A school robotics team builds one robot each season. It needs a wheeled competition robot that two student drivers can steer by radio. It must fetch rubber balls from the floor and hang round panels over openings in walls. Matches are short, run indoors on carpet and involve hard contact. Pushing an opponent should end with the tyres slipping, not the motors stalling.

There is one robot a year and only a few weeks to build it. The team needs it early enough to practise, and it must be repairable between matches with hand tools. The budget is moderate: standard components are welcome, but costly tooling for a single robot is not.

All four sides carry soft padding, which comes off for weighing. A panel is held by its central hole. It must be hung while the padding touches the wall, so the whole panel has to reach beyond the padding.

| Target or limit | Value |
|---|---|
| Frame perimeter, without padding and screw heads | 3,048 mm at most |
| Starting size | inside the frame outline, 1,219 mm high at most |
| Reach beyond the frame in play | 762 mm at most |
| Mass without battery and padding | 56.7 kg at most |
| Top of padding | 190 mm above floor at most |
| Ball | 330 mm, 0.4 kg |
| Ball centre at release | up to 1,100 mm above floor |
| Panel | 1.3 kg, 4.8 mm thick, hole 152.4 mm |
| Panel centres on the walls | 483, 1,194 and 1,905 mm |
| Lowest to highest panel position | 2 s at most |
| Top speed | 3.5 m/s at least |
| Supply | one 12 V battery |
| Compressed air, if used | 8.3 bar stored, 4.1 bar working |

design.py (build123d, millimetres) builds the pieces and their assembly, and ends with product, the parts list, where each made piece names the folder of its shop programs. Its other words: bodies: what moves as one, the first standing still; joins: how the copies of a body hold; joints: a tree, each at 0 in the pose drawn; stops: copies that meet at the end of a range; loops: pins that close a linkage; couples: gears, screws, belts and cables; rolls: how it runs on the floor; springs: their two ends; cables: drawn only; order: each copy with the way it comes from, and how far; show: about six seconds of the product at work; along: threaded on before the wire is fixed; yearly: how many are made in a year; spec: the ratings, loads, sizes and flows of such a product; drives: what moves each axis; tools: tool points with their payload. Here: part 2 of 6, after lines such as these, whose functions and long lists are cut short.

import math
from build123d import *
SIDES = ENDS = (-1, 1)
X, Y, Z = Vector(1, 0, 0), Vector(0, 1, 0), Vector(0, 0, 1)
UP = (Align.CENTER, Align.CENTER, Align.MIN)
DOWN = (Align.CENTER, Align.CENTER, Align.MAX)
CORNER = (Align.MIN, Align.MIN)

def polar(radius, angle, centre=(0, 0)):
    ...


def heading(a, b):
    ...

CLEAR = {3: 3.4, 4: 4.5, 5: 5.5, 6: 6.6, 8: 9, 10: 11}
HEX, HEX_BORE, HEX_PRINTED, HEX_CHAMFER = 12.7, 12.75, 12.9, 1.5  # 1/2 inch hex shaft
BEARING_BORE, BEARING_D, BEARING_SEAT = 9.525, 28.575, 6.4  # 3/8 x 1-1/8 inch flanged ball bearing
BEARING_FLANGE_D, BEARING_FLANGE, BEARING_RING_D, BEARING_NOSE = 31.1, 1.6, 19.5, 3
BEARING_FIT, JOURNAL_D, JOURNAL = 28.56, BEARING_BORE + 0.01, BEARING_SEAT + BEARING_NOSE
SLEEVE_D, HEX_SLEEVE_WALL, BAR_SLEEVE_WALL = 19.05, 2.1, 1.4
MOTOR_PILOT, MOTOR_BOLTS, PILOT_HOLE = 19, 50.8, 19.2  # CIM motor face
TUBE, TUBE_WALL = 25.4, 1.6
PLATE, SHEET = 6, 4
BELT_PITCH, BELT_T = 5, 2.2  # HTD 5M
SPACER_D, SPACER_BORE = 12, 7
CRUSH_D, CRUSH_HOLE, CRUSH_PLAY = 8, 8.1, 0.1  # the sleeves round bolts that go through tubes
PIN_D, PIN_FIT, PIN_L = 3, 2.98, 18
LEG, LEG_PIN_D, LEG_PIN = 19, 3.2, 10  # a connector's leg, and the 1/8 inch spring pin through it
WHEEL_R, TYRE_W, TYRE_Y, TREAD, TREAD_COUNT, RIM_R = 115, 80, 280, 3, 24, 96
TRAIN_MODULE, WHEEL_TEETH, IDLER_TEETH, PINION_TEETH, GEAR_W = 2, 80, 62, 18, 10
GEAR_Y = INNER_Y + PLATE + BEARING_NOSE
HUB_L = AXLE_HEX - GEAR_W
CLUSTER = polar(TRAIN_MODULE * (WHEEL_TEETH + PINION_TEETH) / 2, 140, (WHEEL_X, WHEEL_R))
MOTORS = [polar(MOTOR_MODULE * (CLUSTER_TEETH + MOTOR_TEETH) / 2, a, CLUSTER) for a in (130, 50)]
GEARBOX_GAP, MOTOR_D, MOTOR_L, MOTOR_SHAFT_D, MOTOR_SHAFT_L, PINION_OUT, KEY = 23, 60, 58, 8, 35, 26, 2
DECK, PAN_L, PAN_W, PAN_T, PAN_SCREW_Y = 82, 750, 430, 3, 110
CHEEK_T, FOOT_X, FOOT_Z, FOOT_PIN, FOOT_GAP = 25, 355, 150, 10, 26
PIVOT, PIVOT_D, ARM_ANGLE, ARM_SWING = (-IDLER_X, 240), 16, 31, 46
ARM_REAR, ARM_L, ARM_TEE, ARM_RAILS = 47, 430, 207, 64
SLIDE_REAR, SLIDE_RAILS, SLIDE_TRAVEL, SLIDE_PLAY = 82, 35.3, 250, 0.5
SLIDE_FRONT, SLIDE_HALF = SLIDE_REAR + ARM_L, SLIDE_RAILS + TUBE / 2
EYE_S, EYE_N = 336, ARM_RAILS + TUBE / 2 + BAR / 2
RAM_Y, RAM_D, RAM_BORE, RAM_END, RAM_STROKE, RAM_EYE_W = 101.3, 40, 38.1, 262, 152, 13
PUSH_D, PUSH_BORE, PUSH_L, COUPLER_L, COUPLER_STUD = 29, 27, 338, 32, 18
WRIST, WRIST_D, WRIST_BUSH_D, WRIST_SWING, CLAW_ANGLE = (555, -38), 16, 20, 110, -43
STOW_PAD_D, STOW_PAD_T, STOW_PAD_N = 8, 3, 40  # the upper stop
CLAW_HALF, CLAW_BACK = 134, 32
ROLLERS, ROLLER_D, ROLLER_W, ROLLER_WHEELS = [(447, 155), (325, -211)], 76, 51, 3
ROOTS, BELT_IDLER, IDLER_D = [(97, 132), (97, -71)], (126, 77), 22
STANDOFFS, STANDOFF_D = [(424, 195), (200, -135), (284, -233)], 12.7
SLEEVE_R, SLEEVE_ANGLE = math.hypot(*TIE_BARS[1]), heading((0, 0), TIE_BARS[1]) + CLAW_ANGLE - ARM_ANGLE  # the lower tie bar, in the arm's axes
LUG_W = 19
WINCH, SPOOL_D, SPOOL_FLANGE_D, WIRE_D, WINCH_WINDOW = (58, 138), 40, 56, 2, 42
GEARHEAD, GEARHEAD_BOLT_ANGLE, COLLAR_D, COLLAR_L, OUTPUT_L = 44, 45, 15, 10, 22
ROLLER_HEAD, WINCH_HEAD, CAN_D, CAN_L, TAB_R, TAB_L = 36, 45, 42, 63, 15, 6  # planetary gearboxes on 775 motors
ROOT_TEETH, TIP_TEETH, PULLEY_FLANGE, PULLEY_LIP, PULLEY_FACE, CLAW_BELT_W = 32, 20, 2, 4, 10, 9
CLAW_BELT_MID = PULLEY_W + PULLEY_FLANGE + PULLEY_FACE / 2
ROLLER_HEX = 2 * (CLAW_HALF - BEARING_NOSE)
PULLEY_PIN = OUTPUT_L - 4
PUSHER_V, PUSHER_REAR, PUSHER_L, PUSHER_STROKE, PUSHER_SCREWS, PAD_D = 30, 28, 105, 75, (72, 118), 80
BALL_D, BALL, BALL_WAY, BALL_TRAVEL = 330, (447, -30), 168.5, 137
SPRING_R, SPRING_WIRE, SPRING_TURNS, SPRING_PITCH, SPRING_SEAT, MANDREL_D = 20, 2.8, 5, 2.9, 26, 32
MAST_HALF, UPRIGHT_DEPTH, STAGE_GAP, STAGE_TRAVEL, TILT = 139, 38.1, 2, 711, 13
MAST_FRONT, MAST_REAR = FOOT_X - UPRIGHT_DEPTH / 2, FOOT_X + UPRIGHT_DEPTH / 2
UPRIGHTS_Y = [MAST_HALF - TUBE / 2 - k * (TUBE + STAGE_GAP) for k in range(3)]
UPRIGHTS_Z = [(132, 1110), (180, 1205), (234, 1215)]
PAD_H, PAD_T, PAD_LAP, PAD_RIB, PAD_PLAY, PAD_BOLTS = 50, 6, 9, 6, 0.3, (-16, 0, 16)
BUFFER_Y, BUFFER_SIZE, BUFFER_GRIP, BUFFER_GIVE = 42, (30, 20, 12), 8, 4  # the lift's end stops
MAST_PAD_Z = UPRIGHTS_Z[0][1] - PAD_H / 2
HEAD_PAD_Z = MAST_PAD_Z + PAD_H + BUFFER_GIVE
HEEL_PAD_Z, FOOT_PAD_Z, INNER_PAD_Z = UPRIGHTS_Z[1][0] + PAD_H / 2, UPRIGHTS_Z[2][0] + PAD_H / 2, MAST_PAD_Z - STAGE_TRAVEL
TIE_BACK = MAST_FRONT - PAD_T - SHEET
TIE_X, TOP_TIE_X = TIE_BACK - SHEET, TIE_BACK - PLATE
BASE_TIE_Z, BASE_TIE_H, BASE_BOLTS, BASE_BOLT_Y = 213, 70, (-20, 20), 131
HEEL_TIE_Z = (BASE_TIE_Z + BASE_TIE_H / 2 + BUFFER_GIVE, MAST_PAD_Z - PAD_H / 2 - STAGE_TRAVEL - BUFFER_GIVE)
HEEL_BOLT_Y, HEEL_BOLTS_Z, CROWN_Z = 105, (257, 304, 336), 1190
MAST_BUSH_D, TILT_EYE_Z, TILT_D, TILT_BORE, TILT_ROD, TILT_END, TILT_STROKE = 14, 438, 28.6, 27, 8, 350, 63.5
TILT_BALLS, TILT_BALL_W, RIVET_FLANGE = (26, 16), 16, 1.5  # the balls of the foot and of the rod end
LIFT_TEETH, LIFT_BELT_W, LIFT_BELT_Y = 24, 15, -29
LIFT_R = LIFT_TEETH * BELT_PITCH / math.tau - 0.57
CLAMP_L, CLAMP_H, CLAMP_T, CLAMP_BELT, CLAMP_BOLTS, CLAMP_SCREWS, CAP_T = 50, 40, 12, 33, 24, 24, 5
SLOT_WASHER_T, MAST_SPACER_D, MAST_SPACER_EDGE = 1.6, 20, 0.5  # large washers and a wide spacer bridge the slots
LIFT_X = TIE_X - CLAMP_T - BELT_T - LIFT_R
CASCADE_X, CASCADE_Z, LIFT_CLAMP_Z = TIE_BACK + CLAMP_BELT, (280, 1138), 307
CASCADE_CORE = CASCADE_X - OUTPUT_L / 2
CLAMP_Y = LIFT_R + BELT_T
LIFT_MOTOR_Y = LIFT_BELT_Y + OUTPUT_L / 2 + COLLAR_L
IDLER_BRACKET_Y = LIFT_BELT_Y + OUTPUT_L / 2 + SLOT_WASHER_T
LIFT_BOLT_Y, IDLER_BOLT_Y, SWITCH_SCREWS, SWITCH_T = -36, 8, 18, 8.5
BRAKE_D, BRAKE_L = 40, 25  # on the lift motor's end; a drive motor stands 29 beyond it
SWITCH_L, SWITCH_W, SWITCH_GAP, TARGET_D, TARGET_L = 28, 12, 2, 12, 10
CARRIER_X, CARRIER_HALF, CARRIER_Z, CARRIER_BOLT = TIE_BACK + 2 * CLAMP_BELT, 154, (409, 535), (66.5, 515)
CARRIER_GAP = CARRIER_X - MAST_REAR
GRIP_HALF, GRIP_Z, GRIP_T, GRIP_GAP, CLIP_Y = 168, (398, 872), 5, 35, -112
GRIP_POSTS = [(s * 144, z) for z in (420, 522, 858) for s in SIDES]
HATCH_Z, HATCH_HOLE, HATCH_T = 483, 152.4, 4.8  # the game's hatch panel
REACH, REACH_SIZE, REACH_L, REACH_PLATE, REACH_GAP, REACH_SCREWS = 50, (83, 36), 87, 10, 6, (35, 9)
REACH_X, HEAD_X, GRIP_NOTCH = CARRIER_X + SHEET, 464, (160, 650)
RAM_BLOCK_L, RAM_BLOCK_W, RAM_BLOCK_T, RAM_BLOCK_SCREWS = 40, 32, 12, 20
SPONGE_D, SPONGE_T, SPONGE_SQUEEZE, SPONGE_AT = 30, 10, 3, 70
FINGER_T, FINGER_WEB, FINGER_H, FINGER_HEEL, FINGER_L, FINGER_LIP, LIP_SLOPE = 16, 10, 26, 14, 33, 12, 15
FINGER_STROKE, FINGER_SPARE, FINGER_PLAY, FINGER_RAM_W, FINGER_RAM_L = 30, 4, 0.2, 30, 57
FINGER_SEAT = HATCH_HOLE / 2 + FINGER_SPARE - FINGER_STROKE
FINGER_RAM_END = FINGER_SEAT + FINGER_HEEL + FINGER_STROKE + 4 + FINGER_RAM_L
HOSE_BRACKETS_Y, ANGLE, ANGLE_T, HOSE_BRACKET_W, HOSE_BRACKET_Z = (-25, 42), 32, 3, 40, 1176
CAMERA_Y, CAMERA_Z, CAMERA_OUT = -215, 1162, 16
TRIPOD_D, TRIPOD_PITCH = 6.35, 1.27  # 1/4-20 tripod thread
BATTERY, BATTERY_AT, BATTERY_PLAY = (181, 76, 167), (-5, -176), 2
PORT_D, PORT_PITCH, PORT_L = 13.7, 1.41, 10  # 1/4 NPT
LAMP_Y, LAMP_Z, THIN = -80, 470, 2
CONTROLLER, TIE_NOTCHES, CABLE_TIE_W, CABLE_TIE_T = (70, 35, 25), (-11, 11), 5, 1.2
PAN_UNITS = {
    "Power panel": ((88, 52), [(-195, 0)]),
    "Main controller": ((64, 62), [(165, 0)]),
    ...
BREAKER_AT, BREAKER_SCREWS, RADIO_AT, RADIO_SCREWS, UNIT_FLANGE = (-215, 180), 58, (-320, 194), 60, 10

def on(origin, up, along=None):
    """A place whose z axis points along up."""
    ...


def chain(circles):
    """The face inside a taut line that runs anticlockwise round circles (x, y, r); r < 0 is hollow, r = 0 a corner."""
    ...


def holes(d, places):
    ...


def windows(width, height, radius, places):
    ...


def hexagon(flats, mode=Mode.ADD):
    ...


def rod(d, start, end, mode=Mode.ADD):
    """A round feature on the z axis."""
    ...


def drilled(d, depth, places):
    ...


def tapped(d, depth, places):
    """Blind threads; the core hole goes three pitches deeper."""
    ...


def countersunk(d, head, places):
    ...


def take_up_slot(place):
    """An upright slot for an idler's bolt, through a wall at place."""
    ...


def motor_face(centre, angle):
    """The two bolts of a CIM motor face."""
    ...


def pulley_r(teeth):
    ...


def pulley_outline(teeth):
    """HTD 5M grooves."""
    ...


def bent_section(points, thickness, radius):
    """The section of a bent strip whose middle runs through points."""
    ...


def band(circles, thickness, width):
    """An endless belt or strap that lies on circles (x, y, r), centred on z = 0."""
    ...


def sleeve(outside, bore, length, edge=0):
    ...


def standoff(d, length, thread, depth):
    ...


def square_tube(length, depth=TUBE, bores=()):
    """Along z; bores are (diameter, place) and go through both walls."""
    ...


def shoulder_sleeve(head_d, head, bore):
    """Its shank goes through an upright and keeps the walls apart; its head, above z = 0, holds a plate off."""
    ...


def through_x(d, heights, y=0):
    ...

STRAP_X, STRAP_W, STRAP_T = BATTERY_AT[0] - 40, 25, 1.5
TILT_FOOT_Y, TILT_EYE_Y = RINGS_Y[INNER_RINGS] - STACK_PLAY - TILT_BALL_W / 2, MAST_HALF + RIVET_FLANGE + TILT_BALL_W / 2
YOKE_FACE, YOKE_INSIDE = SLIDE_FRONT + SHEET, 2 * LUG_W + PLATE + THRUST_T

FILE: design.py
def make_roller_sleeve():
    return sleeve(SLEEVE_D, SLEEVE_D - 2 * HEX_SLEEVE_WALL, (ROLLER_HEX - ROLLER_WHEELS * ROLLER_W) / 2)


def flanged_pulley(teeth, hub):
    with BuildPart() as pulley:
        extrude(pulley_outline(teeth), amount=PULLEY_FLANGE + PULLEY_FACE)
        for start in (0, PULLEY_FLANGE + PULLEY_FACE):
            rod(2 * round(pulley_r(teeth) + PULLEY_LIP), start, start + PULLEY_FLANGE)
        rod(hub, 0, OUTPUT_L)
        chamfer(pulley.edges().sort_by(Axis.Z)[-1], 1)
    return pulley.part


def make_root_pulley():
    with BuildPart() as pulley:
        add(flanged_pulley(ROOT_TEETH, 34))
        with BuildSketch():
            hexagon(HEX_PRINTED)
        extrude(amount=OUTPUT_L, mode=Mode.SUBTRACT)
    return pulley.part


def make_tip_pulley():
    with BuildPart() as pulley:
        add(flanged_pulley(TIP_TEETH, 20))
        rod(JOURNAL_D + 0.16, 0, OUTPUT_L, Mode.SUBTRACT)
        drilled(PIN_D + 0.4, 30, [on((15, 0, PULLEY_PIN), X)])
    return pulley.part


def make_idler_spacer():
    return sleeve(SPACER_D, 8.4, CLAW_BELT_MID - 3.5 - CLAW_HALF - PLATE)


def make_spool():
    """The rope's swaged stop lies in a pocket; from there the rope comes out on the drum, where two turns always stay."""
    core, rim, pocket = SPOOL_D / 2, SPOOL_FLANGE_D / 2, SPOOL_D / 2 - 7
    with BuildPart() as spool:
        with BuildSketch(Plane.XZ):
            Polygon((0, 0), (rim, 0), (rim, 3), (core, 3), (core, OUTPUT_L - 2 - rim + core), (rim, OUTPUT_L - 2), (rim, OUTPUT_L), (0, OUTPUT_L), align=None)
        revolve(axis=Axis.Z)
        with BuildSketch():
            hexagon(HEX_PRINTED)
        extrude(amount=OUTPUT_L, mode=Mode.SUBTRACT)
        drilled(7, OUTPUT_L - 2, [(0, pocket, OUTPUT_L)])
        drilled(WIRE_D + 0.8, core, [on((core, pocket, 5), X)])
    return spool.part


def make_pusher_pad():
    with BuildPart() as pad:
        rod(PAD_D, 0, PLATE)
        drilled(CLEAR[5], PLATE, [(0, 0, PLATE)])
        countersunk(CLEAR[5], 11.3, [(0, 0, PLATE)])
    return pad.part


# ================================================================ mast: uprights along z, flat pieces with x across the mast and y up
def pad_bolts(z):
    return [z + k for k in PAD_BOLTS]


def pad_holes(stage, z):
    return [(s * UPRIGHTS_Y[stage], h) for s in SIDES for h in pad_bolts(z)]


BASE_HOLES = [(s * BASE_BOLT_Y, BASE_TIE_Z + k) for s in SIDES for k in BASE_BOLTS]
HEEL_HOLES = [(s * HEEL_BOLT_Y, z) for s in SIDES for z in HEEL_BOLTS_Z]
CROWN_HOLES = [(s * UPRIGHTS_Y[2], CROWN_Z + k) for s in SIDES for k in PAD_BOLTS[::2]]
LIFT_BRACKET_HOLES = [(LIFT_BOLT_Y, BASE_TIE_Z + k) for k in BASE_BOLTS]
IDLER_BRACKET_HOLES = [(IDLER_BOLT_Y, MAST_PAD_Z + k * CLAMP_SCREWS / 2) for k in ENDS]
ANCHOR_HOLES = [(CLAMP_Y + CLAMP_T / 2, MAST_PAD_Z + k * CLAMP_SCREWS / 2) for k in ENDS]
CATCH_HOLES = [(-CLAMP_Y - CLAMP_T / 2, INNER_PAD_Z + k * CLAMP_SCREWS / 2) for k in ENDS]
LIFT_CLAMP_HOLES = [(LIFT_BELT_Y + k * CLAMP_BOLTS / 2, LIFT_CLAMP_Z) for k in SIDES]
HOSE_BRACKET_HOLES = [(y + k * 11, HOSE_BRACKET_Z + 20) for y in HOSE_BRACKETS_Y for k in SIDES]
# The lift's switch stands beside the heel tie. A target on that tie's lowest bolt slides past it, however far the buffers give
SWITCH_Y, SWITCH_Z = -HEEL_BOLT_Y - TARGET_D / 2 - SWITCH_GAP - SWITCH_W / 2, HEEL_BOLTS_Z[0]
SWITCH_HOLES = [(SWITCH_Y, SWITCH_Z + k * SWITCH_SCREWS / 2) for k in ENDS]
CARRIER_HOLES = [(s * CARRIER_BOLT[0], CARRIER_BOLT[1]) for s in SIDES]
REACH_HOLES = [(s * REACH_SCREWS[0], HATCH_Z + k * REACH_SCREWS[1]) for s in SIDES for k in ENDS]
HEAD_HOLES = [(s * (REACH_SIZE[0] + RAM_BLOCK_T) / 2, k * RAM_BLOCK_SCREWS / 2) for s in SIDES for k in ENDS]
FINGER_RAM_SCREWS = [(-11, 10), (11, FINGER_RAM_L - 10)]
FINGER_RAM_HOLES = [(-k * y, k * (FINGER_RAM_END - z)) for k in (1, -1) for y, z in FINGER_RAM_SCREWS]
SPONGES = [(s * SPONGE_AT, k * SPONGE_AT) for s in SIDES for k in ENDS]
RIVET_NUT_D = 9


def upright(stage, bores):
    bottom, top = UPRIGHTS_Z[stage]
    return square_tube(top - bottom, UPRIGHT_DEPTH, [(d, Pos(0, 0, -bottom) * place) for d, place in bores])


def sleeve_bores(stage, places):
    return [bore for y, z in places if y > 0 for bore in through_x(CRUSH_HOLE, [z], y - UPRIGHTS_Y[stage])]


def make_mast_upright():
    with BuildPart() as tube:
        add(upright(0, through_x(CLEAR[4], pad_bolts(MAST_PAD_Z)) + sleeve_bores(0, BASE_HOLES) + [(MAST_BUSH_D, on((0, 0, FOOT_Z), Y))]))
        for d, z in ((RIVET_NUT_D, TILT_EYE_Z), (6, 275), (10, 257), (12, 213)):
            drilled(d, 2 * TUBE_WALL, [on((0, TUBE / 2, z - UPRIGHTS_Z[0][0]), Y)])
    return tube.part


def make_stage_upright():
    return upright(1, through_x(CLEAR[4], pad_bolts(HEEL_PAD_Z) + pad_bolts(HEAD_PAD_Z)) + sleeve_bores(1, HEEL_HOLES) + [(6, on((0, 0, CROWN_Z), Y))])


def make_inner_upright():
    return upright(2, through_x(CLEAR[4], pad_bolts(FOOT_PAD_Z) + pad_bolts(INNER_PAD_Z)) + sleeve_bores(2, CROWN_HOLES + CARRIER_HOLES))


def make_slide_pad():
    """Bolted on one upright, it laps the next; its rib runs in the gap between them."""
    edge = TUBE / 2
    with BuildPart() as pad:
        with BuildSketch(Plane.XZ):
            rib = edge + STAGE_GAP - PAD_PLAY
            Polygon((-edge, 0), (edge + STAGE_GAP + PAD_LAP, 0), (edge + STAGE_GAP + PAD_LAP, PAD_T - PAD_PLAY), (rib, PAD_T - PAD_PLAY),
                    (rib, PAD_T + PAD_RIB), (edge, PAD_T + PAD_RIB), (edge, PAD_T), (-edge, PAD_T), align=None)
        extrude(amount=PAD_H / 2, both=True)
        drilled(CLEAR[4], PAD_T, [(0, k, PAD_T) for k in PAD_BOLTS])
    return pad.part


def packer(thickness):
    with BuildPart() as plate:
        with BuildSketch():
            Rectangle(TUBE, PAD_H)
            holes(CLEAR[4], [(0, k) for k in PAD_BOLTS])
        extrude(amount=thickness)
    return plate.part


def make_tie_packer():
    return packer(SHEET)


def make_carrier_packer():
    return packer(CARRIER_GAP - PAD_T)


def tie(stage, bottom, top, bores, thickness=SHEET):
    """A plate across both uprights of a stage; bores are (diameter, places)."""
    with BuildPart() as plate:
        with BuildSketch():
            with Locations((0, (bottom + top) / 2)):
                RectangleRounded(2 * UPRIGHTS_Y[stage] + TUBE, top - bottom, 2)
            for d, places in bores:
                holes(d, places)
        extrude(amount=thickness)
    return plate.part


def across(z, *distances):
    return [(s * y, z) for y in distances for s in SIDES]


def make_base_tie():
    with BuildPart() as plate:
        add(tie(0, BASE_TIE_Z - BASE_TIE_H / 2, BASE_TIE_Z + BASE_TIE_H / 2, [(CLEAR[4], BASE_HOLES + LIFT_BRACKET_HOLES), (30, across(BASE_TIE_Z - 8, 85))]))
        with BuildSketch():  # an ear for the switch
            with Locations((SWITCH_Y, SWITCH_Z)):
                RectangleRounded(SWITCH_W, SWITCH_L, 2)
        extrude(amount=SHEET)
        drilled(3, SHEET, [(*p, SHEET) for p in SWITCH_HOLES])
    return plate.part


def make_top_tie():
    """Thicker than the other ties: both strands of the lift belt hang in front of it, and twist it."""
    return tie(0, MAST_PAD_Z - PAD_H / 2, MAST_PAD_Z + PAD_H / 2,
               [(CLEAR[4], pad_holes(0, MAST_PAD_Z) + IDLER_BRACKET_HOLES + ANCHOR_HOLES), (32, across(MAST_PAD_Z, 98, 58)),
                (6, across(MAST_PAD_Z - 16, 78) + across(MAST_PAD_Z + 16, 78))], PLATE)


def make_heel_tie():
    with BuildPart() as plate:
        add(tie(1, *HEEL_TIE_Z, [(CLEAR[4], HEEL_HOLES + LIFT_CLAMP_HOLES), (CLEAR[6], [(0, CASCADE_Z[0])]), (32, across(320, 78)), (26, across(CASCADE_Z[0], 78)),
                                 (10, across(CASCADE_Z[0], UPRIGHTS_Y[1] + 4) + across(CASCADE_Z[0], 48)), (6, across(320, UPRIGHTS_Y[1] + 4))]))
        with Locations(*[p for z in HEEL_TIE_Z for p in across(z, BUFFER_Y)]):
            Box(BUFFER_SIZE[0], 2 * BUFFER_GRIP, 3 * SHEET, mode=Mode.SUBTRACT)
    return plate.part


def make_head_tie():
    with BuildPart() as plate:
        add(tie(1, HEAD_PAD_Z - PAD_H / 2, HEAD_PAD_Z + PAD_H / 2, [(CLEAR[4], pad_holes(1, HEAD_PAD_Z)), (32, across(HEAD_PAD_Z, 71, 32))]))
        take_up_slot(Pos(0, CASCADE_Z[1]))
    return plate.part


def make_crown_tie():
    return tie(2, CROWN_Z - PAD_H / 2, CROWN_Z + PAD_H / 2, [(CLEAR[4], CROWN_HOLES + HOSE_BRACKET_HOLES), (24, [(10, CROWN_Z)])])


def angle_bracket(reach, foot, height, boss, bolt, bolts_z):
    """Bolted to a tie at x = 0; its web, from y = 0 to SHEET, stands out to the belt's line at x = -reach."""
    with BuildPart() as bracket:
        extrude(bent_section([(-reach - 2 * boss, SHEET / 2), (-SHEET / 2, SHEET / 2), (-SHEET / 2, foot)], SHEET, 5), amount=height / 2, both=True)
        with BuildSketch(Plane.XZ):
            add(chain([(0, -height / 2, 0), (0, height / 2, 0), (-18, height / 2, 0), (-reach, 0, boss), (-18, -height / 2, 0)]))
        extrude(amount=foot, both=True, mode=Mode.INTERSECT)
        drilled(CLEAR[4], SHEET, [on((0, bolt, z), X) for z in bolts_z])
    return bracket.part


def make_lift_bracket():
    reach, face = TIE_X - LIFT_X, LIFT_MOTOR_Y - LIFT_BOLT_Y
    with BuildPart() as bracket:
        add(angle_bracket(reach, face + 12, BASE_TIE_H, 33, face, BASE_BOLTS))
        drilled(PILOT_HOLE, SHEET, [on((-reach, 0, 0), -Y)])
        drilled(CLEAR[5], SHEET, [on((x, 0, z), -Y) for x, z in motor_face((-reach, 0), 90)])
    return bracket.part


def make_idler_bracket():
    reach, face = TOP_TIE_X - LIFT_X, IDLER_BOLT_Y - IDLER_BRACKET_Y
    with BuildPart() as bracket:
        add(angle_bracket(reach, face + 9, CLAMP_H, 18, face, [k * CLAMP_SCREWS / 2 for k in ENDS]))
        take_up_slot(on((-reach, 0, 0), -Y, X))
    return bracket.part


def make_clamp_block():
    with BuildPart() as block:
        with BuildSketch():
            Rectangle(CLAMP_L, CLAMP_H, align=(Align.MIN, Align.CENTER))
            holes(CLEAR[4], [(CLAMP_BELT + k * CLAMP_BOLTS / 2, 0) for k in ENDS])
        extrude(amount=CLAMP_T)
        tapped(4, 10, [on((0, k * CLAMP_SCREWS / 2, CLAMP_T / 2), -X) for k in ENDS])
    return block.part


def make_mast_spacer():
    return sleeve(MAST_SPACER_D, SPACER_BORE, CASCADE_CORE - TIE_BACK, MAST_SPACER_EDGE)


def make_switch_target():
    return sleeve(TARGET_D, CLEAR[4], TARGET_L, 1)


def make_mast_crush_sleeve():
    return shoulder_sleeve(SPACER_D, MAST_FRONT - TIE_BACK, CLEAR[4])


def make_carrier_sleeve():
    return shoulder_sleeve(10, CARRIER_GAP, CLEAR[5])


def make_carrier():
    """Ties the inner uprights from behind and carries the gripper."""
    tail = UPRIGHTS_Y[2] + TUBE / 2
    with BuildPart() as carrier:
        with BuildSketch():
            with Locations((0, CARRIER_Z[0])):
                RectangleRounded(2 * CARRIER_HALF, CARRIER_Z[1] - CARRIER_Z[0], 3, align=(Align.CENTER, Align.MIN))
            with Locations((0, INNER_PAD_Z - PAD_H / 2)):
                RectangleRounded(2 * tail, 2 * PAD_H, 3, align=(Align.CENTER, Align.MIN))
            holes(CLEAR[4], pad_holes(2, INNER_PAD_Z) + CATCH_HOLES)
            holes(CLEAR[5], GRIP_POSTS[:4] + CARRIER_HOLES + REACH_HOLES)
            windows(26, 66, 12, across(472, 128))
            windows(48, 66, 12, across(466, 78))
            windows(84, 40, 12, [(0, 432)])
            holes(30, [(30, INNER_PAD_Z)])
        extrude(amount=SHEET)
    return carrier.part


def grip_outline():
    with BuildSketch() as outline:
        with Locations((0, GRIP_Z[0])):
            RectangleRounded(2 * GRIP_HALF, GRIP_Z[1] - GRIP_Z[0], 2, align=(Align.CENTER, Align.MIN))
        holes(CLEAR[5], GRIP_POSTS)
    return outline.sketch


def make_grip_back():
    with BuildPart() as plate:
        with BuildSketch():
            add(grip_outline())
            holes(CLEAR[5], CARRIER_HOLES)
            windows(236, 290, 20, [(0, 695)])
            windows(REACH_SIZE[0] + 8, REACH_SIZE[1] + 8, 4, [(0, HATCH_Z)])
        extrude(amount=GRIP_T)
    return plate.part


def make_grip_face():
    with BuildPart() as plate:
        with BuildSketch():
            add(grip_outline())
            windows(GRIP_NOTCH[0], 2 * (GRIP_NOTCH[1] - GRIP_Z[0]), 20, [(0, GRIP_Z[0])])  # for the head
        extrude(amount=GRIP_T)
    return plate.part


def make_grip_standoff():
    return standoff(STANDOFF_D, GRIP_GAP, 5, 12)


def make_head_plate():
    """The fingers go in through the middle and ride on the edges of its slots; the reach cylinder then shuts them in."""
    boss, tail, neck = SPONGE_D / 2 + 2, FINGER_RAM_W / 2 + 3, 10
    quarter = [(SPONGE_AT, SPONGE_AT, boss), (tail + neck, SPONGE_AT + boss + neck, -neck), (tail - 5, FINGER_RAM_END - 5, 5)]
    upper = [(SPONGE_AT + boss + 12, 0, -40), *quarter, *[(-x, y, r) for x, y, r in reversed(quarter)]]
    with BuildPart() as plate:
        with BuildSketch():
            add(chain(upper + [(-x, -y, r) for x, y, r in upper]))
            windows(REACH_SIZE[0] + 1, FINGER_H + FINGER_HEEL + 3, 2, [(0, 0)])
            windows(FINGER_WEB + 2 * FINGER_PLAY, 2 * (FINGER_SEAT + FINGER_STROKE + FINGER_HEEL + 3), 1, [(0, 0)])
            windows(34, 48, 8, [(s * 34, k * 54) for s in SIDES for k in ENDS])
            holes(CLEAR[4], HEAD_HOLES + FINGER_RAM_HOLES)
        extrude(amount=SHEET)
    return plate.part


def make_moving_finger():
    """x runs out from the head plate's back, y outward from the finger's seat.

    Its nose finds the panel's hole. As it spreads, the slope of its lip draws the panel onto the sponges."""
    root = SHEET + SPONGE_T - SPONGE_SQUEEZE + HATCH_T
    tip, back = polar(FINGER_LIP - 3, 90 - LIP_SLOPE, (root + 2.6, 0)), -FINGER_RAM_W / 2 - 6
    with BuildPart() as finger:
        with BuildSketch():
            add(chain([(-7, -FINGER_H, 0), (FINGER_L - 4, 4 - FINGER_H, 4), (FINGER_L - 4, -12, 4), (*tip, 3), (root - 2.4, 2.5, -2.5), (4.5, 2.5, -2.5),
                       (2, FINGER_HEEL, 0), (back, FINGER_HEEL, 0), (back, -2, 0), (-9.5, -4.5, -2.5)]))
        extrude(amount=FINGER_T)
        with Locations((SHEET / 2, 0, 0), (SHEET / 2, 0, FINGER_T)):
            Box(SHEET + 2 * FINGER_PLAY, 3 * FINGER_H, FINGER_T - FINGER_WEB, mode=Mode.SUBTRACT)
        drilled(CLEAR[4], FINGER_HEEL + 2, [on((-FINGER_RAM_W / 2, FINGER_HEEL, FINGER_T / 2), Y)])
    return finger.part


def make_ram_block():
    """Screwed to a side of the reach cylinder; the head plate stands on its edge at x = 0."""
    with BuildPart() as block:
        with BuildSketch():
            Rectangle(RAM_BLOCK_L, RAM_BLOCK_W, align=(Align.MAX, Align.CENTER))
            holes(CLEAR[5], [((k * RAM_BLOCK_SCREWS - RAM_BLOCK_L) / 2, 0) for k in ENDS])
        extrude(amount=RAM_BLOCK_T)
        tapped(4, 10, [on((0, k * RAM_BLOCK_SCREWS / 2, RAM_BLOCK_T / 2), X) for k in ENDS])
    return block.part


BULKHEAD_OUT = 20


def make_hose_bracket():
    """x stands out from the crown tie, y is up."""
    with BuildPart() as bracket:
        with BuildSketch():
            Rectangle(ANGLE, ANGLE_T, align=CORNER)
            Rectangle(ANGLE_T, ANGLE, align=CORNER)
        extrude(amount=HOSE_BRACKET_W / 2, both=True)
        drilled(CLEAR[4], ANGLE_T, [on((0, z - HOSE_BRACKET_Z, y - HOSE_BRACKETS_Y[0]), -X) for y, z in HOSE_BRACKET_HOLES[:2]])
        drilled(12.5, ANGLE_T, [on((BULKHEAD_OUT, 0, 0), -Y)])
    return bracket.part


def make_camera_bracket():
    """Lies on the crown tie. Its shelf runs back beside the uprights along x; y is up, and z runs across the robot, toward the near side."""
    start, root, end = UPRIGHTS_Y[2] - 8, UPRIGHTS_Y[1] + TUBE, 30 - CAMERA_Y
    height, low = CROWN_Z + PAD_BOLTS[2] + 8 - CAMERA_Z, CROWN_Z + PAD_BOLTS[0] - 6 - CAMERA_Z
    with BuildPart() as bracket:
        extrude(Pos(0, 0, start) * bent_section([(-THIN / 2, height), (-THIN / 2, THIN / 2), (CAMERA_OUT + 14, THIN / 2)], THIN, THIN), amount=end - start, dir=Z)
        with BuildSketch(Plane.ZY):
            Polygon((start, low), (root, low), (root, 0), (end, 0), (end, 12), (root + 20, 16), (start + 18, height), (start, height), align=None)
        extrude(amount=4 * CAMERA_OUT, both=True, mode=Mode.INTERSECT)
        drilled(CLEAR[4], THIN, [on((0, z - CAMERA_Z, -y), X) for y, z in CROWN_HOLES[:2]])
        drilled(CLEAR[6], THIN, [on((CAMERA_OUT, 0, -CAMERA_Y), -Y)])
    return bracket.part


# ================================================================ standard parts
BUTTON_HEAD = {3: (5.7, 1.65, 2), 4: (7.6, 2.2, 2.5), 5: (9.5, 2.75, 3), 6: (10.5, 3.3, 4), 8: (14, 4.4, 5), TRIPOD_D: (11.1, 3.4, 4)}  # diameter, height, key
HEX_HEAD = {4: (7, 2.8), 5: (8, 3.5), 10: (16, 6.4)}  # flats, height
CAP_HEAD = {4: (7, 4, 3), 5: (8.5, 5, 4), 8: (13, 8, 6), 10: (16, 10, 8)}
NUTS = {4: (7, 3.2, 5), 5: (8, 4.7, 6.2), 6: (10, 5.2, 7), 8: (13, 6.8, 9.2), 10: (16, 8.4, 11.4)}  # flats, height, with the nylon ring


def make_button_screw(d, length):
    head, height, key = BUTTON_HEAD[d]
    with BuildPart() as screw:
        with BuildSketch(Plane.XZ):
            Polygon((0, -length), (d / 2, -length), (d / 2, 0), (head / 2, 0), (head / 2, 0.15 * height), (0.42 * head, 0.5 * height),
                    (0.65 * key, height), (0, height), align=None)
        revolve(axis=Axis.Z)
        with BuildSketch(Plane.XY.offset(height)):
            hexagon(key)
        extrude(amount=-0.6 * height, mode=Mode.SUBTRACT)
    return screw.part


def make_cap_screw(d, length, shoulder=0, shoulder_d=0):
    """With a shoulder, length is the thread beyond it."""
    head, height, key = CAP_HEAD[shoulder_d or d]
    height *= 0.7 if shoulder else 1
    with BuildPart() as screw:
        rod(head, 0, height)
        rod(d, -length - shoulder, 0)
        if shoulder:
            rod(shoulder_d, -shoulder, 0)
        with BuildSketch(Plane.XY.offset(height)):
            hexagon(key)
        extrude(amount=-0.55 * height, mode=Mode.SUBTRACT)
    return screw.part


def make_countersunk_screw(d, length, head):
    with BuildPart() as screw:
        rod(d, -length, 0)
        Cone(d / 2, head / 2, (head - d) / 2, align=DOWN)
    return screw.part


def make_hex_bolt(d, length):
    flats, height = HEX_HEAD[d]
    with BuildPart() as bolt:
        rod(d, -length, 0)
        with BuildSketch():
            hexagon(flats)
        extrude(amount=height)
    return bolt.part


def make_stud(d, length):
    with BuildPart() as stud:
        rod(d, -length, 0)
        with BuildSketch():
            hexagon(d / 2)
        extrude(amount=-d / 2, mode=Mode.SUBTRACT)
    return stud.part


def make_wing_nut():
    with BuildPart() as nut:
        with BuildSketch(Plane.XZ):
            Polygon((5, 2.8), (11.5, 7.5), (15, 13.8), (10.2, 15.6), (4.5, 7.8), align=None)
            mirror(about=Plane.YZ)
        extrude(amount=1.2, both=True)
        Cone(6, 4.8, 7.8, align=UP)
        rod(6, 0, 7.8, Mode.SUBTRACT)
    return nut.part


def make_stow_pad():
    with BuildPart() as pad:
        Cone(STOW_PAD_D / 2 - 0.65, STOW_PAD_D / 2, STOW_PAD_T, align=DOWN)
    return pad.part


def make_sponge_pad():
    with BuildPart() as pad:
        rod(SPONGE_D, 0, SPONGE_T)
    return pad.part


def make_lift_buffer():
    """Straddles the heel tie in a notch; z = 0 is its striking face."""
    width, height, thickness = BUFFER_SIZE
    with BuildPart() as buffer:
        Box(width, thickness, height, align=DOWN)
        with Locations((0, 0, -BUFFER_GIVE - BUFFER_GRIP)):
            Box(width, SHEET, height, align=DOWN, mode=Mode.SUBTRACT)
    return buffer.part


def make_nut(d):
    flats, height, over_ring = NUTS[d]
    with BuildPart() as nut:
        with BuildSketch():
            hexagon(flats)
        extrude(amount=height)
        rod(0.92 * flats, height, over_ring)
        rod(d, 0, over_ring, Mode.SUBTRACT)
    return nut.part


def make_pin():
    with BuildPart() as pin:
        rod(PIN_D, 0, PIN_L)
    return pin.part


def make_leg_pin():
    return sleeve(LEG_PIN_D, 2, TUBE)


def make_rod_coupler():
    """Its stud points to -z. The float that spares the rod any side load is drawn rigid"""
    with BuildPart() as coupler:
        rod(22, 0, COUPLER_L - 10)
        with BuildSketch():
            hexagon(17)
        extrude(amount=COUPLER_L)
        rod(8, -COUPLER_STUD, 0)
        drilled(8, 17, [(0, 0, COUPLER_L)])
    return coupler.part


def make_cable_holder():
    with BuildPart() as holder:
        with BuildSketch(Plane.YZ):
            with Locations((0, 9)):
                RectangleRounded(96, 18, 2)
                RectangleRounded(92, 14, 1, mode=Mode.SUBTRACT)
        extrude(amount=8, both=True)
    return holder.part


def make_staple():
    with BuildPart() as staple:
        Box(12, 1, 0.6, align=UP)
        with Locations((-5.7, 0), (5.7, 0)):
            Box(0.6, 1, 10, align=DOWN)
    return staple.part


def make_rivet_nut():
    with BuildPart() as nut:
        rod(13, 0, RIVET_FLANGE)
        rod(RIVET_NUT_D, -13, 0)
        rod(6, -13, RIVET_FLANGE, Mode.SUBTRACT)
    return nut.part


def make_bearing_outer():
    """z = 0 is the flange's seat."""
    with BuildPart() as ring:
        rod(BEARING_D, -BEARING_SEAT, 0)
        rod(BEARING_FLANGE_D, 0, BEARING_FLANGE)
        rod(BEARING_RING_D + 0.1, -BEARING_SEAT, BEARING_FLANGE, Mode.SUBTRACT)
        rod(BEARING_RING_D + 4.1, -4.45, -0.35, Mode.SUBTRACT)
    return ring.part


def make_bearing_inner():
    with BuildPart() as ring:
        rod(BEARING_RING_D, -BEARING_SEAT, BEARING_NOSE)
        rod(BEARING_RING_D + 4, -4.4, -0.4)  # the balls
        rod(BEARING_BORE, -BEARING_SEAT, BEARING_NOSE, Mode.SUBTRACT)
    return ring.part


# ================================================================ wheels, motors, belts
def make_tyre():
    """Beadlock tyre with a diamond tread, centred on z = 0."""
    row, along = TYRE_W / 5, math.pi * WHEEL_R / TREAD_COUNT
    with BuildPart() as crown:
        rod(2 * WHEEL_R, -TYRE_W / 2, TYRE_W / 2)
        fillet(crown.edges().filter_by(GeomType.CIRCLE), 8)
    with BuildPart() as tyre:
        rod(2 * (WHEEL_R - TREAD), -TYRE_W / 2, TYRE_W / 2)
        fillet(tyre.edges().filter_by(GeomType.CIRCLE), 6)
        rod(2 * RIM_R, -TYRE_W / 2, TYRE_W / 2, Mode.SUBTRACT)
        blocks = []
        for k in range(-2, 3):
            with BuildPart(mode=Mode.PRIVATE) as block:
                with BuildSketch(Plane.YZ.offset(WHEEL_R - 2 * TREAD)):
                    with Locations((0, k * row)):
                        Polygon((along - 2, 0), (0, row - 2), (2 - along, 0), (0, 2 - row))
                extrude(amount=3 * TREAD)
                add(crown.part, mode=Mode.INTERSECT)
                Box(3 * WHEEL_R, 3 * WHEEL_R, TYRE_W - 2, mode=Mode.INTERSECT)
            blocks += [Rot(0, 0, (n + k % 2 / 2) * 360 / TREAD_COUNT) * block.part for n in range(TREAD_COUNT)]
        add(blocks)
    return tyre.part


def make_rim():
    hub = GEAR_Y + GEAR_W - TYRE_Y
    with BuildPart() as rim:
        rod(2 * RIM_R, -TYRE_W / 2, TYRE_W / 2)
        for s in SIDES:
            with BuildSketch(Plane.XY.offset(s * TYRE_W / 2)):
                Circle(RIM_R - 14)
            extrude(amount=-s * (TYRE_W / 2 - 5), mode=Mode.SUBTRACT)
            with BuildSketch(Plane.XY.offset(s * TYRE_W / 2)):
                with PolarLocations(RIM_R - 7, 12):
                    Circle(3.5)  # beadlock bolts
            extrude(amount=s * 1.5)
        rod(40, -TYRE_W / 2 + 4, TYRE_W / 2 - 4)
        rod(SLEEVE_D, hub, hub + HUB_L)
        with BuildSketch():
            hexagon(HEX_BORE)
            with PolarLocations(52, 6):
                Circle(21)
        extrude(amount=TYRE_W, both=True, mode=Mode.SUBTRACT)
    return rim.part


def make_drive_motor():
    with BuildPart() as motor:
        rod(MOTOR_D, -MOTOR_L, 0)
        chamfer(motor.edges().filter_by(GeomType.CIRCLE), 1.5)
        rod(MOTOR_PILOT, 0, 3)
        rod(MOTOR_D - 5, 4 - MOTOR_L, -13, Mode.SUBTRACT)
        rod(MOTOR_SHAFT_D + 0.1, -13, 3, Mode.SUBTRACT)
        drilled(5, 10, [(*p, 0) for p in motor_face((0, 0), 0)])
    return motor.part


def make_drive_rotor():
    with BuildPart() as rotor:
        rod(MOTOR_D - 6, 4.1 - MOTOR_L, -13.1)
        rod(MOTOR_SHAFT_D, -14, MOTOR_SHAFT_L)
        with Locations((MOTOR_SHAFT_D / 2, 0, PINION_OUT)):
            Box(KEY, KEY, GEAR_W, align=DOWN)
    return rotor.part


def gearmotor(head, can_d, can_l):
    """Planetary gearbox with a CIM motor face at z = 0, and its motor."""
    with BuildPart() as unit:
        with BuildSketch():
            Rectangle(GEARHEAD, GEARHEAD, rotation=45)
            Circle(MOTOR_BOLTS / 2 + 4.5, mode=Mode.INTERSECT)
        extrude(amount=-head)
        rod(MOTOR_PILOT, 0, 3)
        rod(can_d, -head - can_l, -head)
        chamfer(unit.edges().sort_by(Axis.Z)[0], 2)
        with Locations(Pos(0, 0, -head - can_l + 14)), PolarLocations(can_d / 2, 4):
            Box(4, 12, 6, mode=Mode.SUBTRACT)  # vents
        rod(COLLAR_D + 0.1, -14, 3, Mode.SUBTRACT)
        rod(34.2, -20.1, -13.9, Mode.SUBTRACT)
        drilled(5, 10, [(*p, 0) for p in motor_face((0, 0), 0)])
    return unit.part


def brushed_gearmotor(head):
    with BuildPart() as unit:
        add(gearmotor(head, CAN_D, CAN_L))
        with Locations(Pos(0, 0, -head - CAN_L)), PolarLocations(TAB_R, 2, start_angle=GEARHEAD_BOLT_ANGLE):
            Box(1, 5, TAB_L, align=DOWN)  # tabs
    return unit.part


def make_roller_motor():
    return brushed_gearmotor(ROLLER_HEAD)


def make_winch_motor():
    return brushed_gearmotor(WINCH_HEAD)


def make_lift_motor():
    """Its brake is closed by springs when the current is cut."""
    with BuildPart() as motor:
        add(gearmotor(50, MOTOR_D, MOTOR_L))
        rod(BRAKE_D, -50 - MOTOR_L - BRAKE_L, -50 - MOTOR_L)
    return motor.part

def make_gearbox_output():
    with BuildPart() as shaft:
        rod(34, -20, -14)
        rod(COLLAR_D, -14, COLLAR_L)
        with BuildSketch(Plane.XY.offset(COLLAR_L)):
            hexagon(HEX)
        extrude(amount=OUTPUT_L)
        drilled(6, 14, [(0, 0, COLLAR_L + OUTPUT_L)])
    return shaft.part


def lift_wheel():
    with BuildPart() as pulley:
        extrude(pulley_outline(LIFT_TEETH), amount=LIFT_BELT_W / 2 + 1, both=True)
        with Locations(*[(0, 0, s * (LIFT_BELT_W / 2 + 1.5)) for s in SIDES]):
            Cylinder(LIFT_R + 4, 1)
    return pulley.part


def make_lift_pulley():
    with BuildPart() as pulley:
        add(lift_wheel())
        Cylinder(12, OUTPUT_L)
        with BuildSketch():
            hexagon(HEX_BORE)
        extrude(amount=OUTPUT_L, both=True, mode=Mode.SUBTRACT)
    return pulley.part


def make_idler_pulley():
    with BuildPart() as pulley:
        add(lift_wheel())
        Cylinder(SPACER_D / 2 + 0.05, OUTPUT_L, mode=Mode.SUBTRACT)
        Cylinder(10.05, 12.1, mode=Mode.SUBTRACT)
    return pulley.part


def make_idler_core():
    with BuildPart() as core:
        Cylinder(SPACER_D / 2, OUTPUT_L)
        Cylinder(10, 12)
        Cylinder(3.05, OUTPUT_L, mode=Mode.SUBTRACT)
    return core.part


def make_clamp_plate():
    with BuildPart() as plate:
        with BuildSketch():
            Rectangle(CLAMP_BOLTS + 12, CLAMP_H)
            holes(CLEAR[4], [(k * CLAMP_BOLTS / 2, 0) for k in ENDS])
        extrude(amount=CAP_T)
        with Locations(*[on((0, (k + 0.5) * BELT_PITCH, CAP_T - 0.6), X) for k in range(-4, 4)]):
            Cylinder(1.6, CLAMP_H, mode=Mode.SUBTRACT)
    return plate.part


# The belts are drawn as their backs, without the teeth that lie in pulleys and clamp plates
def make_lift_belt():
    return band([(LIFT_X, BASE_TIE_Z, LIFT_R), (LIFT_X, MAST_PAD_Z, LIFT_R)], BELT_T, LIFT_BELT_W)


def make_cascade_belt():
    return band([(0, z, LIFT_R) for z in CASCADE_Z], BELT_T, LIFT_BELT_W)


def make_upper_belt():
    return band([(*ROOTS[0], pulley_r(ROOT_TEETH)), (*BELT_IDLER, IDLER_D / 2), (*ROLLERS[0], pulley_r(TIP_TEETH))], BELT_T, CLAW_BELT_W)


def make_lower_belt():
    return band([(*ROOTS[1], pulley_r(ROOT_TEETH)), (*ROLLERS[1], pulley_r(TIP_TEETH))], BELT_T, CLAW_BELT_W)


def make_roller_wheel():
    with BuildPart() as wheel:
        rod(ROLLER_D, 0, ROLLER_W)
        fillet(wheel.edges().filter_by(GeomType.CIRCLE), 2)
        with BuildSketch():
            hexagon(HEX)
            with PolarLocations(23, 8):
                Circle(7)
        extrude(amount=ROLLER_W, mode=Mode.SUBTRACT)
    return wheel.part


def make_ball():
    with BuildPart() as ball:
        Sphere(BALL_D / 2)
    return ball.part


# One leg of each wrist spring stands on the yoke's base, the other lies on a sleeve of the claw's lower tie bar; pushing the claw into the yoke winds them.
# Each is wound 45 degrees from free as it sits, and gives 2.7 N m with the claw stowed, which leans back on the four with 6.4 N m. Angles are in the arm's axes.
SEAT = (YOKE_FACE + 0.43 * SPRING_WIRE - WRIST[0], SPRING_SEAT)
SPRING_LEGS = [(heading((0, 0), SEAT) - math.degrees(math.asin(SPRING_R / math.hypot(*SEAT))), 90, math.sqrt(math.hypot(*SEAT) ** 2 - SPRING_R ** 2)),
               (SLEEVE_ANGLE + math.degrees(math.asin((SPRING_R + (SPRING_WIRE + SLEEVE_D) / 2) / SLEEVE_R)), -90, 52)]
SPRING_WRAP = SPRING_TURNS + (SPRING_LEGS[1][0] - SPRING_LEGS[0][0] - 180) % 360 / 360
SPRING_TIPS = [Vector(*polar(length, way, polar(SPRING_R, way + side)), z) for (way, side, length), z in zip(SPRING_LEGS, (0, SPRING_WRAP * SPRING_PITCH))]


def make_wrist_spring():
    coil = Rot(0, 0, SPRING_LEGS[0][0] + 90) * Edge.make_helix(SPRING_PITCH, SPRING_WRAP * SPRING_PITCH, SPRING_R)
    with BuildPart() as spring:
        with BuildSketch(Plane(coil @ 0, z_dir=coil % 0)):
            Circle(SPRING_WIRE / 2)
        sweep(path=coil, is_frenet=True)
        for end, tip in enumerate(SPRING_TIPS):
            with Locations(on(tip, coil @ end - tip)):
                Cylinder(SPRING_WIRE / 2 - 0.02, (coil @ end - tip).length + 0.3, align=UP)
    return spring.part


# ================================================================ air cylinders, along z from the rear pin or rear face
PISTON = 15


def elbows(radius, heights, way=X, reach=7):
    """Push-in fittings with flow controls, which set the speed."""
    with Locations(*[on(way * (radius - 1) + Z * z, way) for z in heights]):
        Cylinder(5.5, reach + 1, align=UP)


def barrel(d, bore, start, end, rod_d, room, stroke):
    """Body with end caps and nose; the piston has just its stroke of room."""
    rod(d - 0.6, start, end)
    rod(d, start, start + 16)
    rod(d, end - 22, end)
    rod(min(d - 6, 19), end, end + 15)
    rod(bore, room, room + PISTON + stroke, Mode.SUBTRACT)
    rod(rod_d + 0.1, room, end + 15, Mode.SUBTRACT)


def piston(bore, rod_d, start, end):
    rod(bore - 0.1, start, start + PISTON)
    rod(rod_d, start, end)


def eye(z, d, width, bore, neck, spherical=False):
    """An eye across y at z, on a neck that runs to z + neck."""
    with Locations((0, 0, z + neck / 2)):
        Box(0.6 * d, width, abs(neck))
    with Locations(on((0, 0, z), Y)):
        Cylinder(d / 2, width)
        if spherical:
            Sphere(bore / 2, mode=Mode.SUBTRACT)
        else:
            Cylinder(bore / 2, width, mode=Mode.SUBTRACT)


def eye_ball(d, bore):
    with BuildPart() as ball:
        Sphere(d / 2)
        Cylinder(bore / 2 + 1.25, TILT_BALL_W)
        Box(d, d, TILT_BALL_W, mode=Mode.INTERSECT)
        Cylinder(bore / 2 + 0.03, TILT_BALL_W, mode=Mode.SUBTRACT)
    return ball.part


ARM_EYE = polar(EYE_N, 90 - ARM_ANGLE, polar(EYE_S, 180 - ARM_ANGLE, PIVOT))
RAM_FOOT, TILT_EYE = (-FOOT_X, FOOT_Z), (FOOT_X, TILT_EYE_Z)
RAM_L, TILT_L = math.dist(RAM_FOOT, ARM_EYE), math.dist((*PIVOT, TILT_FOOT_Y), (*TILT_EYE, TILT_EYE_Y))
RAM_ROOM, TILT_ROOM, PUSH_ROOM = 48, TILT_END - 10 - PISTON - TILT_STROKE, 38
RAISED_Z, REED_L = RAM_ROOM + PISTON / 2 + RAM_STROKE, 24  # the piston's middle when the arm is up
REED_SEAT, REED_W, REED_H, REED_NOTCH = RAM_D / 2 - 0.3, 12, 9, 1.5  # it sits on the cylinder's tube
RAM_PORTS, TILT_PORTS, PUSH_PORTS, PUSHER_PORTS = (38, RAM_END - 12), (TILT_ROOM - 8, TILT_END - 8), (30, PUSH_L - 12), (10, PUSHER_L - 10)
REACH_PORTS, REACH_PORT_Y, FINGER_PORTS = (26, 54), -24, (8, FINGER_RAM_L - 8)


def make_arm_cylinder():
    with BuildPart() as body:
        eye(0, 24, FOOT_GAP - 0.4, FOOT_PIN + 0.1, 28)
        barrel(RAM_D, RAM_BORE, 28, RAM_END, 11, RAM_ROOM, RAM_STROKE)
        elbows(RAM_D / 2, RAM_PORTS, reach=12)
    return body.part


def make_arm_piston():
    with BuildPart() as ram:
        piston(RAM_BORE, 11, RAM_ROOM, RAM_L - 40)
        rod(17, RAM_L - 50, RAM_L - 22)
        eye(RAM_L, 30, RAM_EYE_W, 10.05, -24)
    return ram.part


def make_reed_switch():
    """Lies along the arm cylinder's tube; its notch takes the tie."""
    with BuildPart() as switch:
        with Locations((REED_SEAT, 0, 0)):
            Box(REED_H, REED_W, REED_L, align=(Align.MIN, Align.CENTER, Align.CENTER))
        with Locations((REED_SEAT + REED_H, 0, 0)):
            Box(2 * REED_NOTCH, 2 * REED_W, CABLE_TIE_W + 0.1, mode=Mode.SUBTRACT)
    return switch.part


def make_reed_tie():
    top = REED_SEAT + REED_H - REED_NOTCH
    return band([(0, 0, REED_SEAT), (top, -REED_W / 2, 0.01), (top, REED_W / 2, 0.01)], CABLE_TIE_T, CABLE_TIE_W)


def make_tilt_cylinder():
    with BuildPart() as body:
        eye(0, 36, 12, TILT_BALLS[0] + 0.1, 30, spherical=True)
        rod(22, 30, TILT_ROOM - 16)  # extension tube
        barrel(TILT_D, TILT_BORE, TILT_ROOM - 16, TILT_END, TILT_ROD, TILT_ROOM, TILT_STROKE)
        elbows(TILT_D / 2, TILT_PORTS)
    return body.part


def make_tilt_piston():
    with BuildPart() as ram:
        piston(TILT_BORE, TILT_ROD, TILT_ROOM + TILT_STROKE, TILT_L - 30)
        rod(11, TILT_L - 38, TILT_L - 15)
        eye(TILT_L, 23, 9, TILT_BALLS[1] + 0.1, -17, spherical=True)
    return ram.part


def make_slide_cylinder():
    with BuildPart() as body:
        barrel(PUSH_D, PUSH_BORE, 0, PUSH_L, 10, PUSH_ROOM, SLIDE_TRAVEL)
        elbows(PUSH_D / 2, PUSH_PORTS, Y)
        drilled(8, 17, [on((0, 0, 0), -Z)])
    return body.part


PUSH_SHOULDER = SLIDE_FRONT - ARM_REAR - COUPLER_L


def make_slide_piston():
    with BuildPart() as ram:
        piston(PUSH_BORE, 10, PUSH_ROOM, PUSH_SHOULDER)
        rod(16, PUSH_SHOULDER - 5, PUSH_SHOULDER)
        rod(8, PUSH_SHOULDER, PUSH_SHOULDER + 15)
    return ram.part


PUSHER_HOLES = [on((0, s * LUG_W, u - PUSHER_REAR), s * Y) for s in SIDES for u in PUSHER_SCREWS]


def make_pusher_cylinder():
    with BuildPart() as body:
        with BuildSketch():
            RectangleRounded(2 * LUG_W, 2 * LUG_W, 4)
        extrude(amount=PUSHER_L)
        elbows(LUG_W, PUSHER_PORTS)
        rod(20, 6, 6 + PISTON + PUSHER_STROKE, Mode.SUBTRACT)
        rod(10.1, 6, PUSHER_L, Mode.SUBTRACT)
        drilled(5, 7, PUSHER_HOLES)
    return body.part


def make_pusher_piston():
    with BuildPart() as ram:
        piston(20, 10, 6, PUSHER_L + 4)
        drilled(5, 12, [(0, 0, PUSHER_L + 4)])
    return ram.part


REACH_START, REACH_END = REACH_PLATE + REACH_GAP, REACH_PLATE + REACH_GAP + REACH_L
REACH_GUIDES = [(s * 26, 0) for s in SIDES]
REACH_SIDE_HOLES = [on((s * REACH_SIZE[0] / 2, 0, HEAD_X - REACH_X + (k * RAM_BLOCK_SCREWS - RAM_BLOCK_L) / 2), s * X) for s in SIDES for k in ENDS]
REACH_PLATE_HOLES = [on((y, z - HATCH_Z, 0), -Z) for y, z in REACH_HOLES]


def make_reach_cylinder():
    """A guided cylinder, turned round: its plate stands on the carrier, and its body carries the head and lies in the panel's hole."""
    with BuildPart() as body:
        with BuildSketch(Plane.XY.offset(REACH_START)):
            RectangleRounded(*REACH_SIZE, 3)
            holes(12.1, REACH_GUIDES)
        extrude(amount=REACH_L)
        with Locations((REACH_PORT_Y, 0, 0)):
            elbows(REACH_SIZE[1] / 2, REACH_PORTS, Y)
        rod(20, REACH_END - 6 - PISTON - REACH, REACH_END - 6, Mode.SUBTRACT)
        rod(10.1, REACH_START, REACH_END - 6, Mode.SUBTRACT)
        drilled(5, 9, REACH_SIDE_HOLES)
    return body.part


def make_reach_piston():
    with BuildPart() as ram:
        with BuildSketch():
            RectangleRounded(REACH_SIZE[0] - 2, REACH_SIZE[1] - 6, 3)
        extrude(amount=REACH_PLATE)
        with Locations(*REACH_GUIDES):
            Cylinder(6, REACH_END, align=UP)
        rod(10, 0, REACH_END - 6)
        rod(19.9, REACH_END - 6 - PISTON, REACH_END - 6)
        drilled(5, REACH_PLATE, REACH_PLATE_HOLES)
    return ram.part


FINGER_RAM_THREADS = [on((FINGER_RAM_W / 2, y, z), X) for y, z in FINGER_RAM_SCREWS]
FINGER_ROD_END = FINGER_RAM_END - FINGER_SEAT - FINGER_HEEL


def make_finger_cylinder():
    with BuildPart() as body:
        with BuildSketch():
            RectangleRounded(FINGER_RAM_W, FINGER_RAM_W, 2)
        extrude(amount=FINGER_RAM_L)
        elbows(FINGER_RAM_W / 2, FINGER_PORTS, -X)
        rod(16, 6, 6 + PISTON + FINGER_STROKE, Mode.SUBTRACT)
        rod(8.1, 6, FINGER_RAM_L, Mode.SUBTRACT)
        drilled(4, 10, FINGER_RAM_THREADS)
    return body.part


def make_finger_piston():
    with BuildPart() as ram:
        piston(16, 8, 6 + FINGER_STROKE, FINGER_ROD_END)
        drilled(4, 11, [(0, 0, FINGER_ROD_END)])
    return ram.part


def make_connector(tee=False, bolted=False):
    """Push-in joint for 1 inch square tube: chamfered legs along x, y and z, or along both ways of x and along y.

    Each leg is drilled with its tube, for a pin or for a bolt along z; holes both ways make all pinned corners alike here"""
    with BuildPart(mode=Mode.PRIVATE) as leg:
        Box(TUBE - 2 * TUBE_WALL, TUBE - 2 * TUBE_WALL, LEG, align=UP)
        chamfer(leg.edges().group_by(Axis.Z)[-1], 1)
    with BuildPart() as connector:
        Box(TUBE, TUBE, TUBE)
        for way in (X, Y, -X if tee else Z):
            with Locations(on(way * TUBE / 2, way)):
                add(leg.part)
                if bolted and way != Z:
                    continue
                with Locations(on((0, 0, LEG_PIN), X), on((0, 0, LEG_PIN), Y)):
                    Cylinder(LEG_PIN_D / 2, TUBE, mode=Mode.SUBTRACT)
        if bolted:
            drilled(CLEAR[5], TUBE, [way * (TUBE / 2 + LEG_PIN) + Z * TUBE / 2 for way in (X, Y)])
    return connector.part


# ================================================================ electrics and air supply
def housing(length, width, height, radius=5, unit=None):
    with BuildPart() as box:
        with BuildSketch():
            RectangleRounded(length, width, radius)
        extrude(amount=height)
        chamfer(box.edges().group_by(Axis.Z)[-1], 1.5)
        if unit:
            dx, dy = PAN_UNITS[unit][0]
            drilled(4, 10, [on((k * dx, k * dy, 0), -Z) for k in ENDS])
    return box.part


def mounting_holes(spacing, height):
    for k in ENDS:
        drilled(CLEAR[5], height, [(k * spacing / 2, 0, height)])
        drilled(10.5, height - UNIT_FLANGE, [(k * spacing / 2, 0, height)])


def blocks(size, places):
    with Locations(*places):
        Box(*size, align=UP)


BATTERY_POSTS = [(k * 76, -22) for k in ENDS]


def make_battery():
    with BuildPart() as battery:
        add(housing(*BATTERY, 4))
        blocks((50, 26, 2), [(20, 12, BATTERY[2])])
    return battery.part


def make_terminal_boot():
    with BuildPart() as boot:
        add(housing(20, 18, 14, 4))
        rod(13, 14, 28)
    return boot.part


def make_battery_strap():
    half = BATTERY[1] / 2
    return band([(-half, -PAN_T, 0.01), (half, -PAN_T, 0.01), (half, BATTERY[2], 0.01), (-half, BATTERY[2], 0.01)], STRAP_T, STRAP_W)


def make_battery_plug():
    """Two-pole, and its own mate when turned over; the leads enter at x = 41."""
    with BuildPart() as plug:
        with Locations((17, 0, 0)):
            Box(48, 37, 16)
        fillet(plug.edges().filter_by(Axis.X), 3)
        Box(14, 40, 10, align=UP, mode=Mode.SUBTRACT)
        with Locations(*[(27, 0, s * 8) for s in SIDES]):
            Box(28, 4, 4, mode=Mode.SUBTRACT)
        drilled(3.6, 16, [(19, 0, 8)])
    return plug.part


def make_main_breaker():
    """z stands out from the rail, y is up."""
    with BuildPart() as breaker:
        add(housing(74, 48, 30))
        with Locations(*[(k * 20, -10, 30) for k in ENDS]):
            Cylinder(7, 12, align=UP)
        mounting_holes(BREAKER_SCREWS, 30)
    return breaker.part


def make_breaker_button():
    return housing(22, 16, 12, 4)


def make_radio():
    with BuildPart() as radio:
        add(housing(95, 70, 25, 10))
        with Locations(*[(k * 12, 35, 12) for k in ENDS]):
            Box(14, 6, 11, mode=Mode.SUBTRACT)  # network sockets
        mounting_holes(RADIO_SCREWS, 25)
    return radio.part


def make_injector():
    return housing(34, 44, 22, 4)


def make_power_panel():
    with BuildPart() as panel:
        add(housing(193, 121, 24, 8, "Power panel"))
        blocks((14, 18, 12), [(k * 18 - 68, s * 50, 24) for k in range(8) for s in SIDES])  # lever terminals
        blocks((7, 30, 20), [(k * 18 - 68, s * 21, 24) for k in range(8) for s in SIDES])  # breakers
        blocks((20, 50, 14), [(84, 0, 24)])
    return panel.part


def make_main_controller():
    with BuildPart() as controller:
        add(housing(146, 143, 24, 10, "Main controller"))
        blocks((100, 86, 7), [(0, 0, 24)])
        blocks((84, 9, 5), [(0, s * 60, 24) for s in SIDES])  # signal headers
        blocks((12, 15, 6), [(-62, k * 22, 24) for k in range(-2, 3)])  # power, CAN, network, USB
    return controller.part


def air_board(length, width, unit):
    with BuildPart() as module:
        add(housing(length, width, 14, 4, unit))
        blocks((length - 16, 10, 7), [(0, s * (width / 2 - 9), 14) for s in SIDES])
    return module.part


def make_air_module():
    return air_board(104, 57, "Air module")


def make_voltage_module():
    return air_board(56, 52, "Voltage module")


def make_motor_controller():
    with BuildPart() as controller:
        add(housing(*CONTROLLER, 4, "Pan controller"))
        with Locations((0, 0, CONTROLLER[2])):
            Box(24, 10, 4, align=DOWN, mode=Mode.SUBTRACT)  # data port
        with Locations(*[(0, y, CONTROLLER[2]) for y in TIE_NOTCHES]):
            Box(CONTROLLER[0], CABLE_TIE_W + 0.1, 2, align=DOWN, mode=Mode.SUBTRACT)
    return controller.part


def make_motor_tie():
    top = MOTORS[0][1] + MOTOR_D / 2 + CONTROLLER[2] - 2
    return band([(*p, MOTOR_D / 2) for p in MOTORS] + [(CLUSTER[0] + k * CONTROLLER[0] / 2, top, 0.01) for k in (1, -1)], CABLE_TIE_T, CABLE_TIE_W)


VALVES_X = [(k - 2.5) * 16 for k in range(6)]  # arm, extension, pusher, fingers, reach, tilt
OUTLETS = [(x, s * y) for x in VALVES_X for y in ((8, 24) if abs(x) == VALVES_X[-1] else (8,)) for s in SIDES]
COMPRESSOR_PORT = (48, 0, 114)


def make_valve_manifold():
    with BuildPart() as manifold:
        add(housing(106, 70, 20, 3, "Valve manifold"))
        blocks((15, 64, 24), [(x, 0, 20) for x in VALVES_X])
        with Locations(*[(x, y, 44) for x, y in OUTLETS]):
            Cylinder(5.5, 8, align=UP)
    return manifold.part


def make_compressor():
    with BuildPart() as compressor:
        add(housing(130, 52, 12, 6, "Compressor"))
        with Locations(on((-75, 0, 37), X)):
            Cylinder(27, 150, align=UP)
        with Locations((48, 0, 37)):
            Cylinder(17, 66, align=UP)
        blocks((44, 44, 2), [(48, 0, 68 + 6 * k) for k in range(5)])  # fins
        blocks((46, 46, 14), [(48, 0, 100)])
        drilled(PORT_D, PORT_L + 2, [COMPRESSOR_PORT])
    return compressor.part


def make_relief_valve():
    """A tee that screws straight into the compressor's outlet, with the valve in its branch."""
    with BuildPart() as valve:
        with BuildSketch():
            hexagon(17)
        extrude(amount=26)
        rod(PORT_D, -PORT_L, 0)
        with Locations(on((0, 0, 14), -X)):
            Cylinder(7, 40, align=UP)
        rod(4, -PORT_L, 26, Mode.SUBTRACT)
    return valve.part


def make_regulator():
    with BuildPart() as regulator:
        add(housing(42, 42, 36, 5, "Regulator"))
        rod(30, 36, 72)
        with Locations(on((0, -21, 22), -Y)):
            Cylinder(19, 20, align=UP)  # gauge
    return regulator.part


def make_pressure_block():
    with BuildPart() as block:
        add(housing(66, 24, 22, 3, "Pressure block"))
        for x, d, height in ((-22, 22, 34), (2, 14, 18)):  # switch, vent
            with Locations((x, 0, 22)):
                Cylinder(d / 2, height, align=UP)
        with Locations(on((30, 0, 22), X)):
            Cylinder(19, 20, align=UP)  # gauge
    return block.part
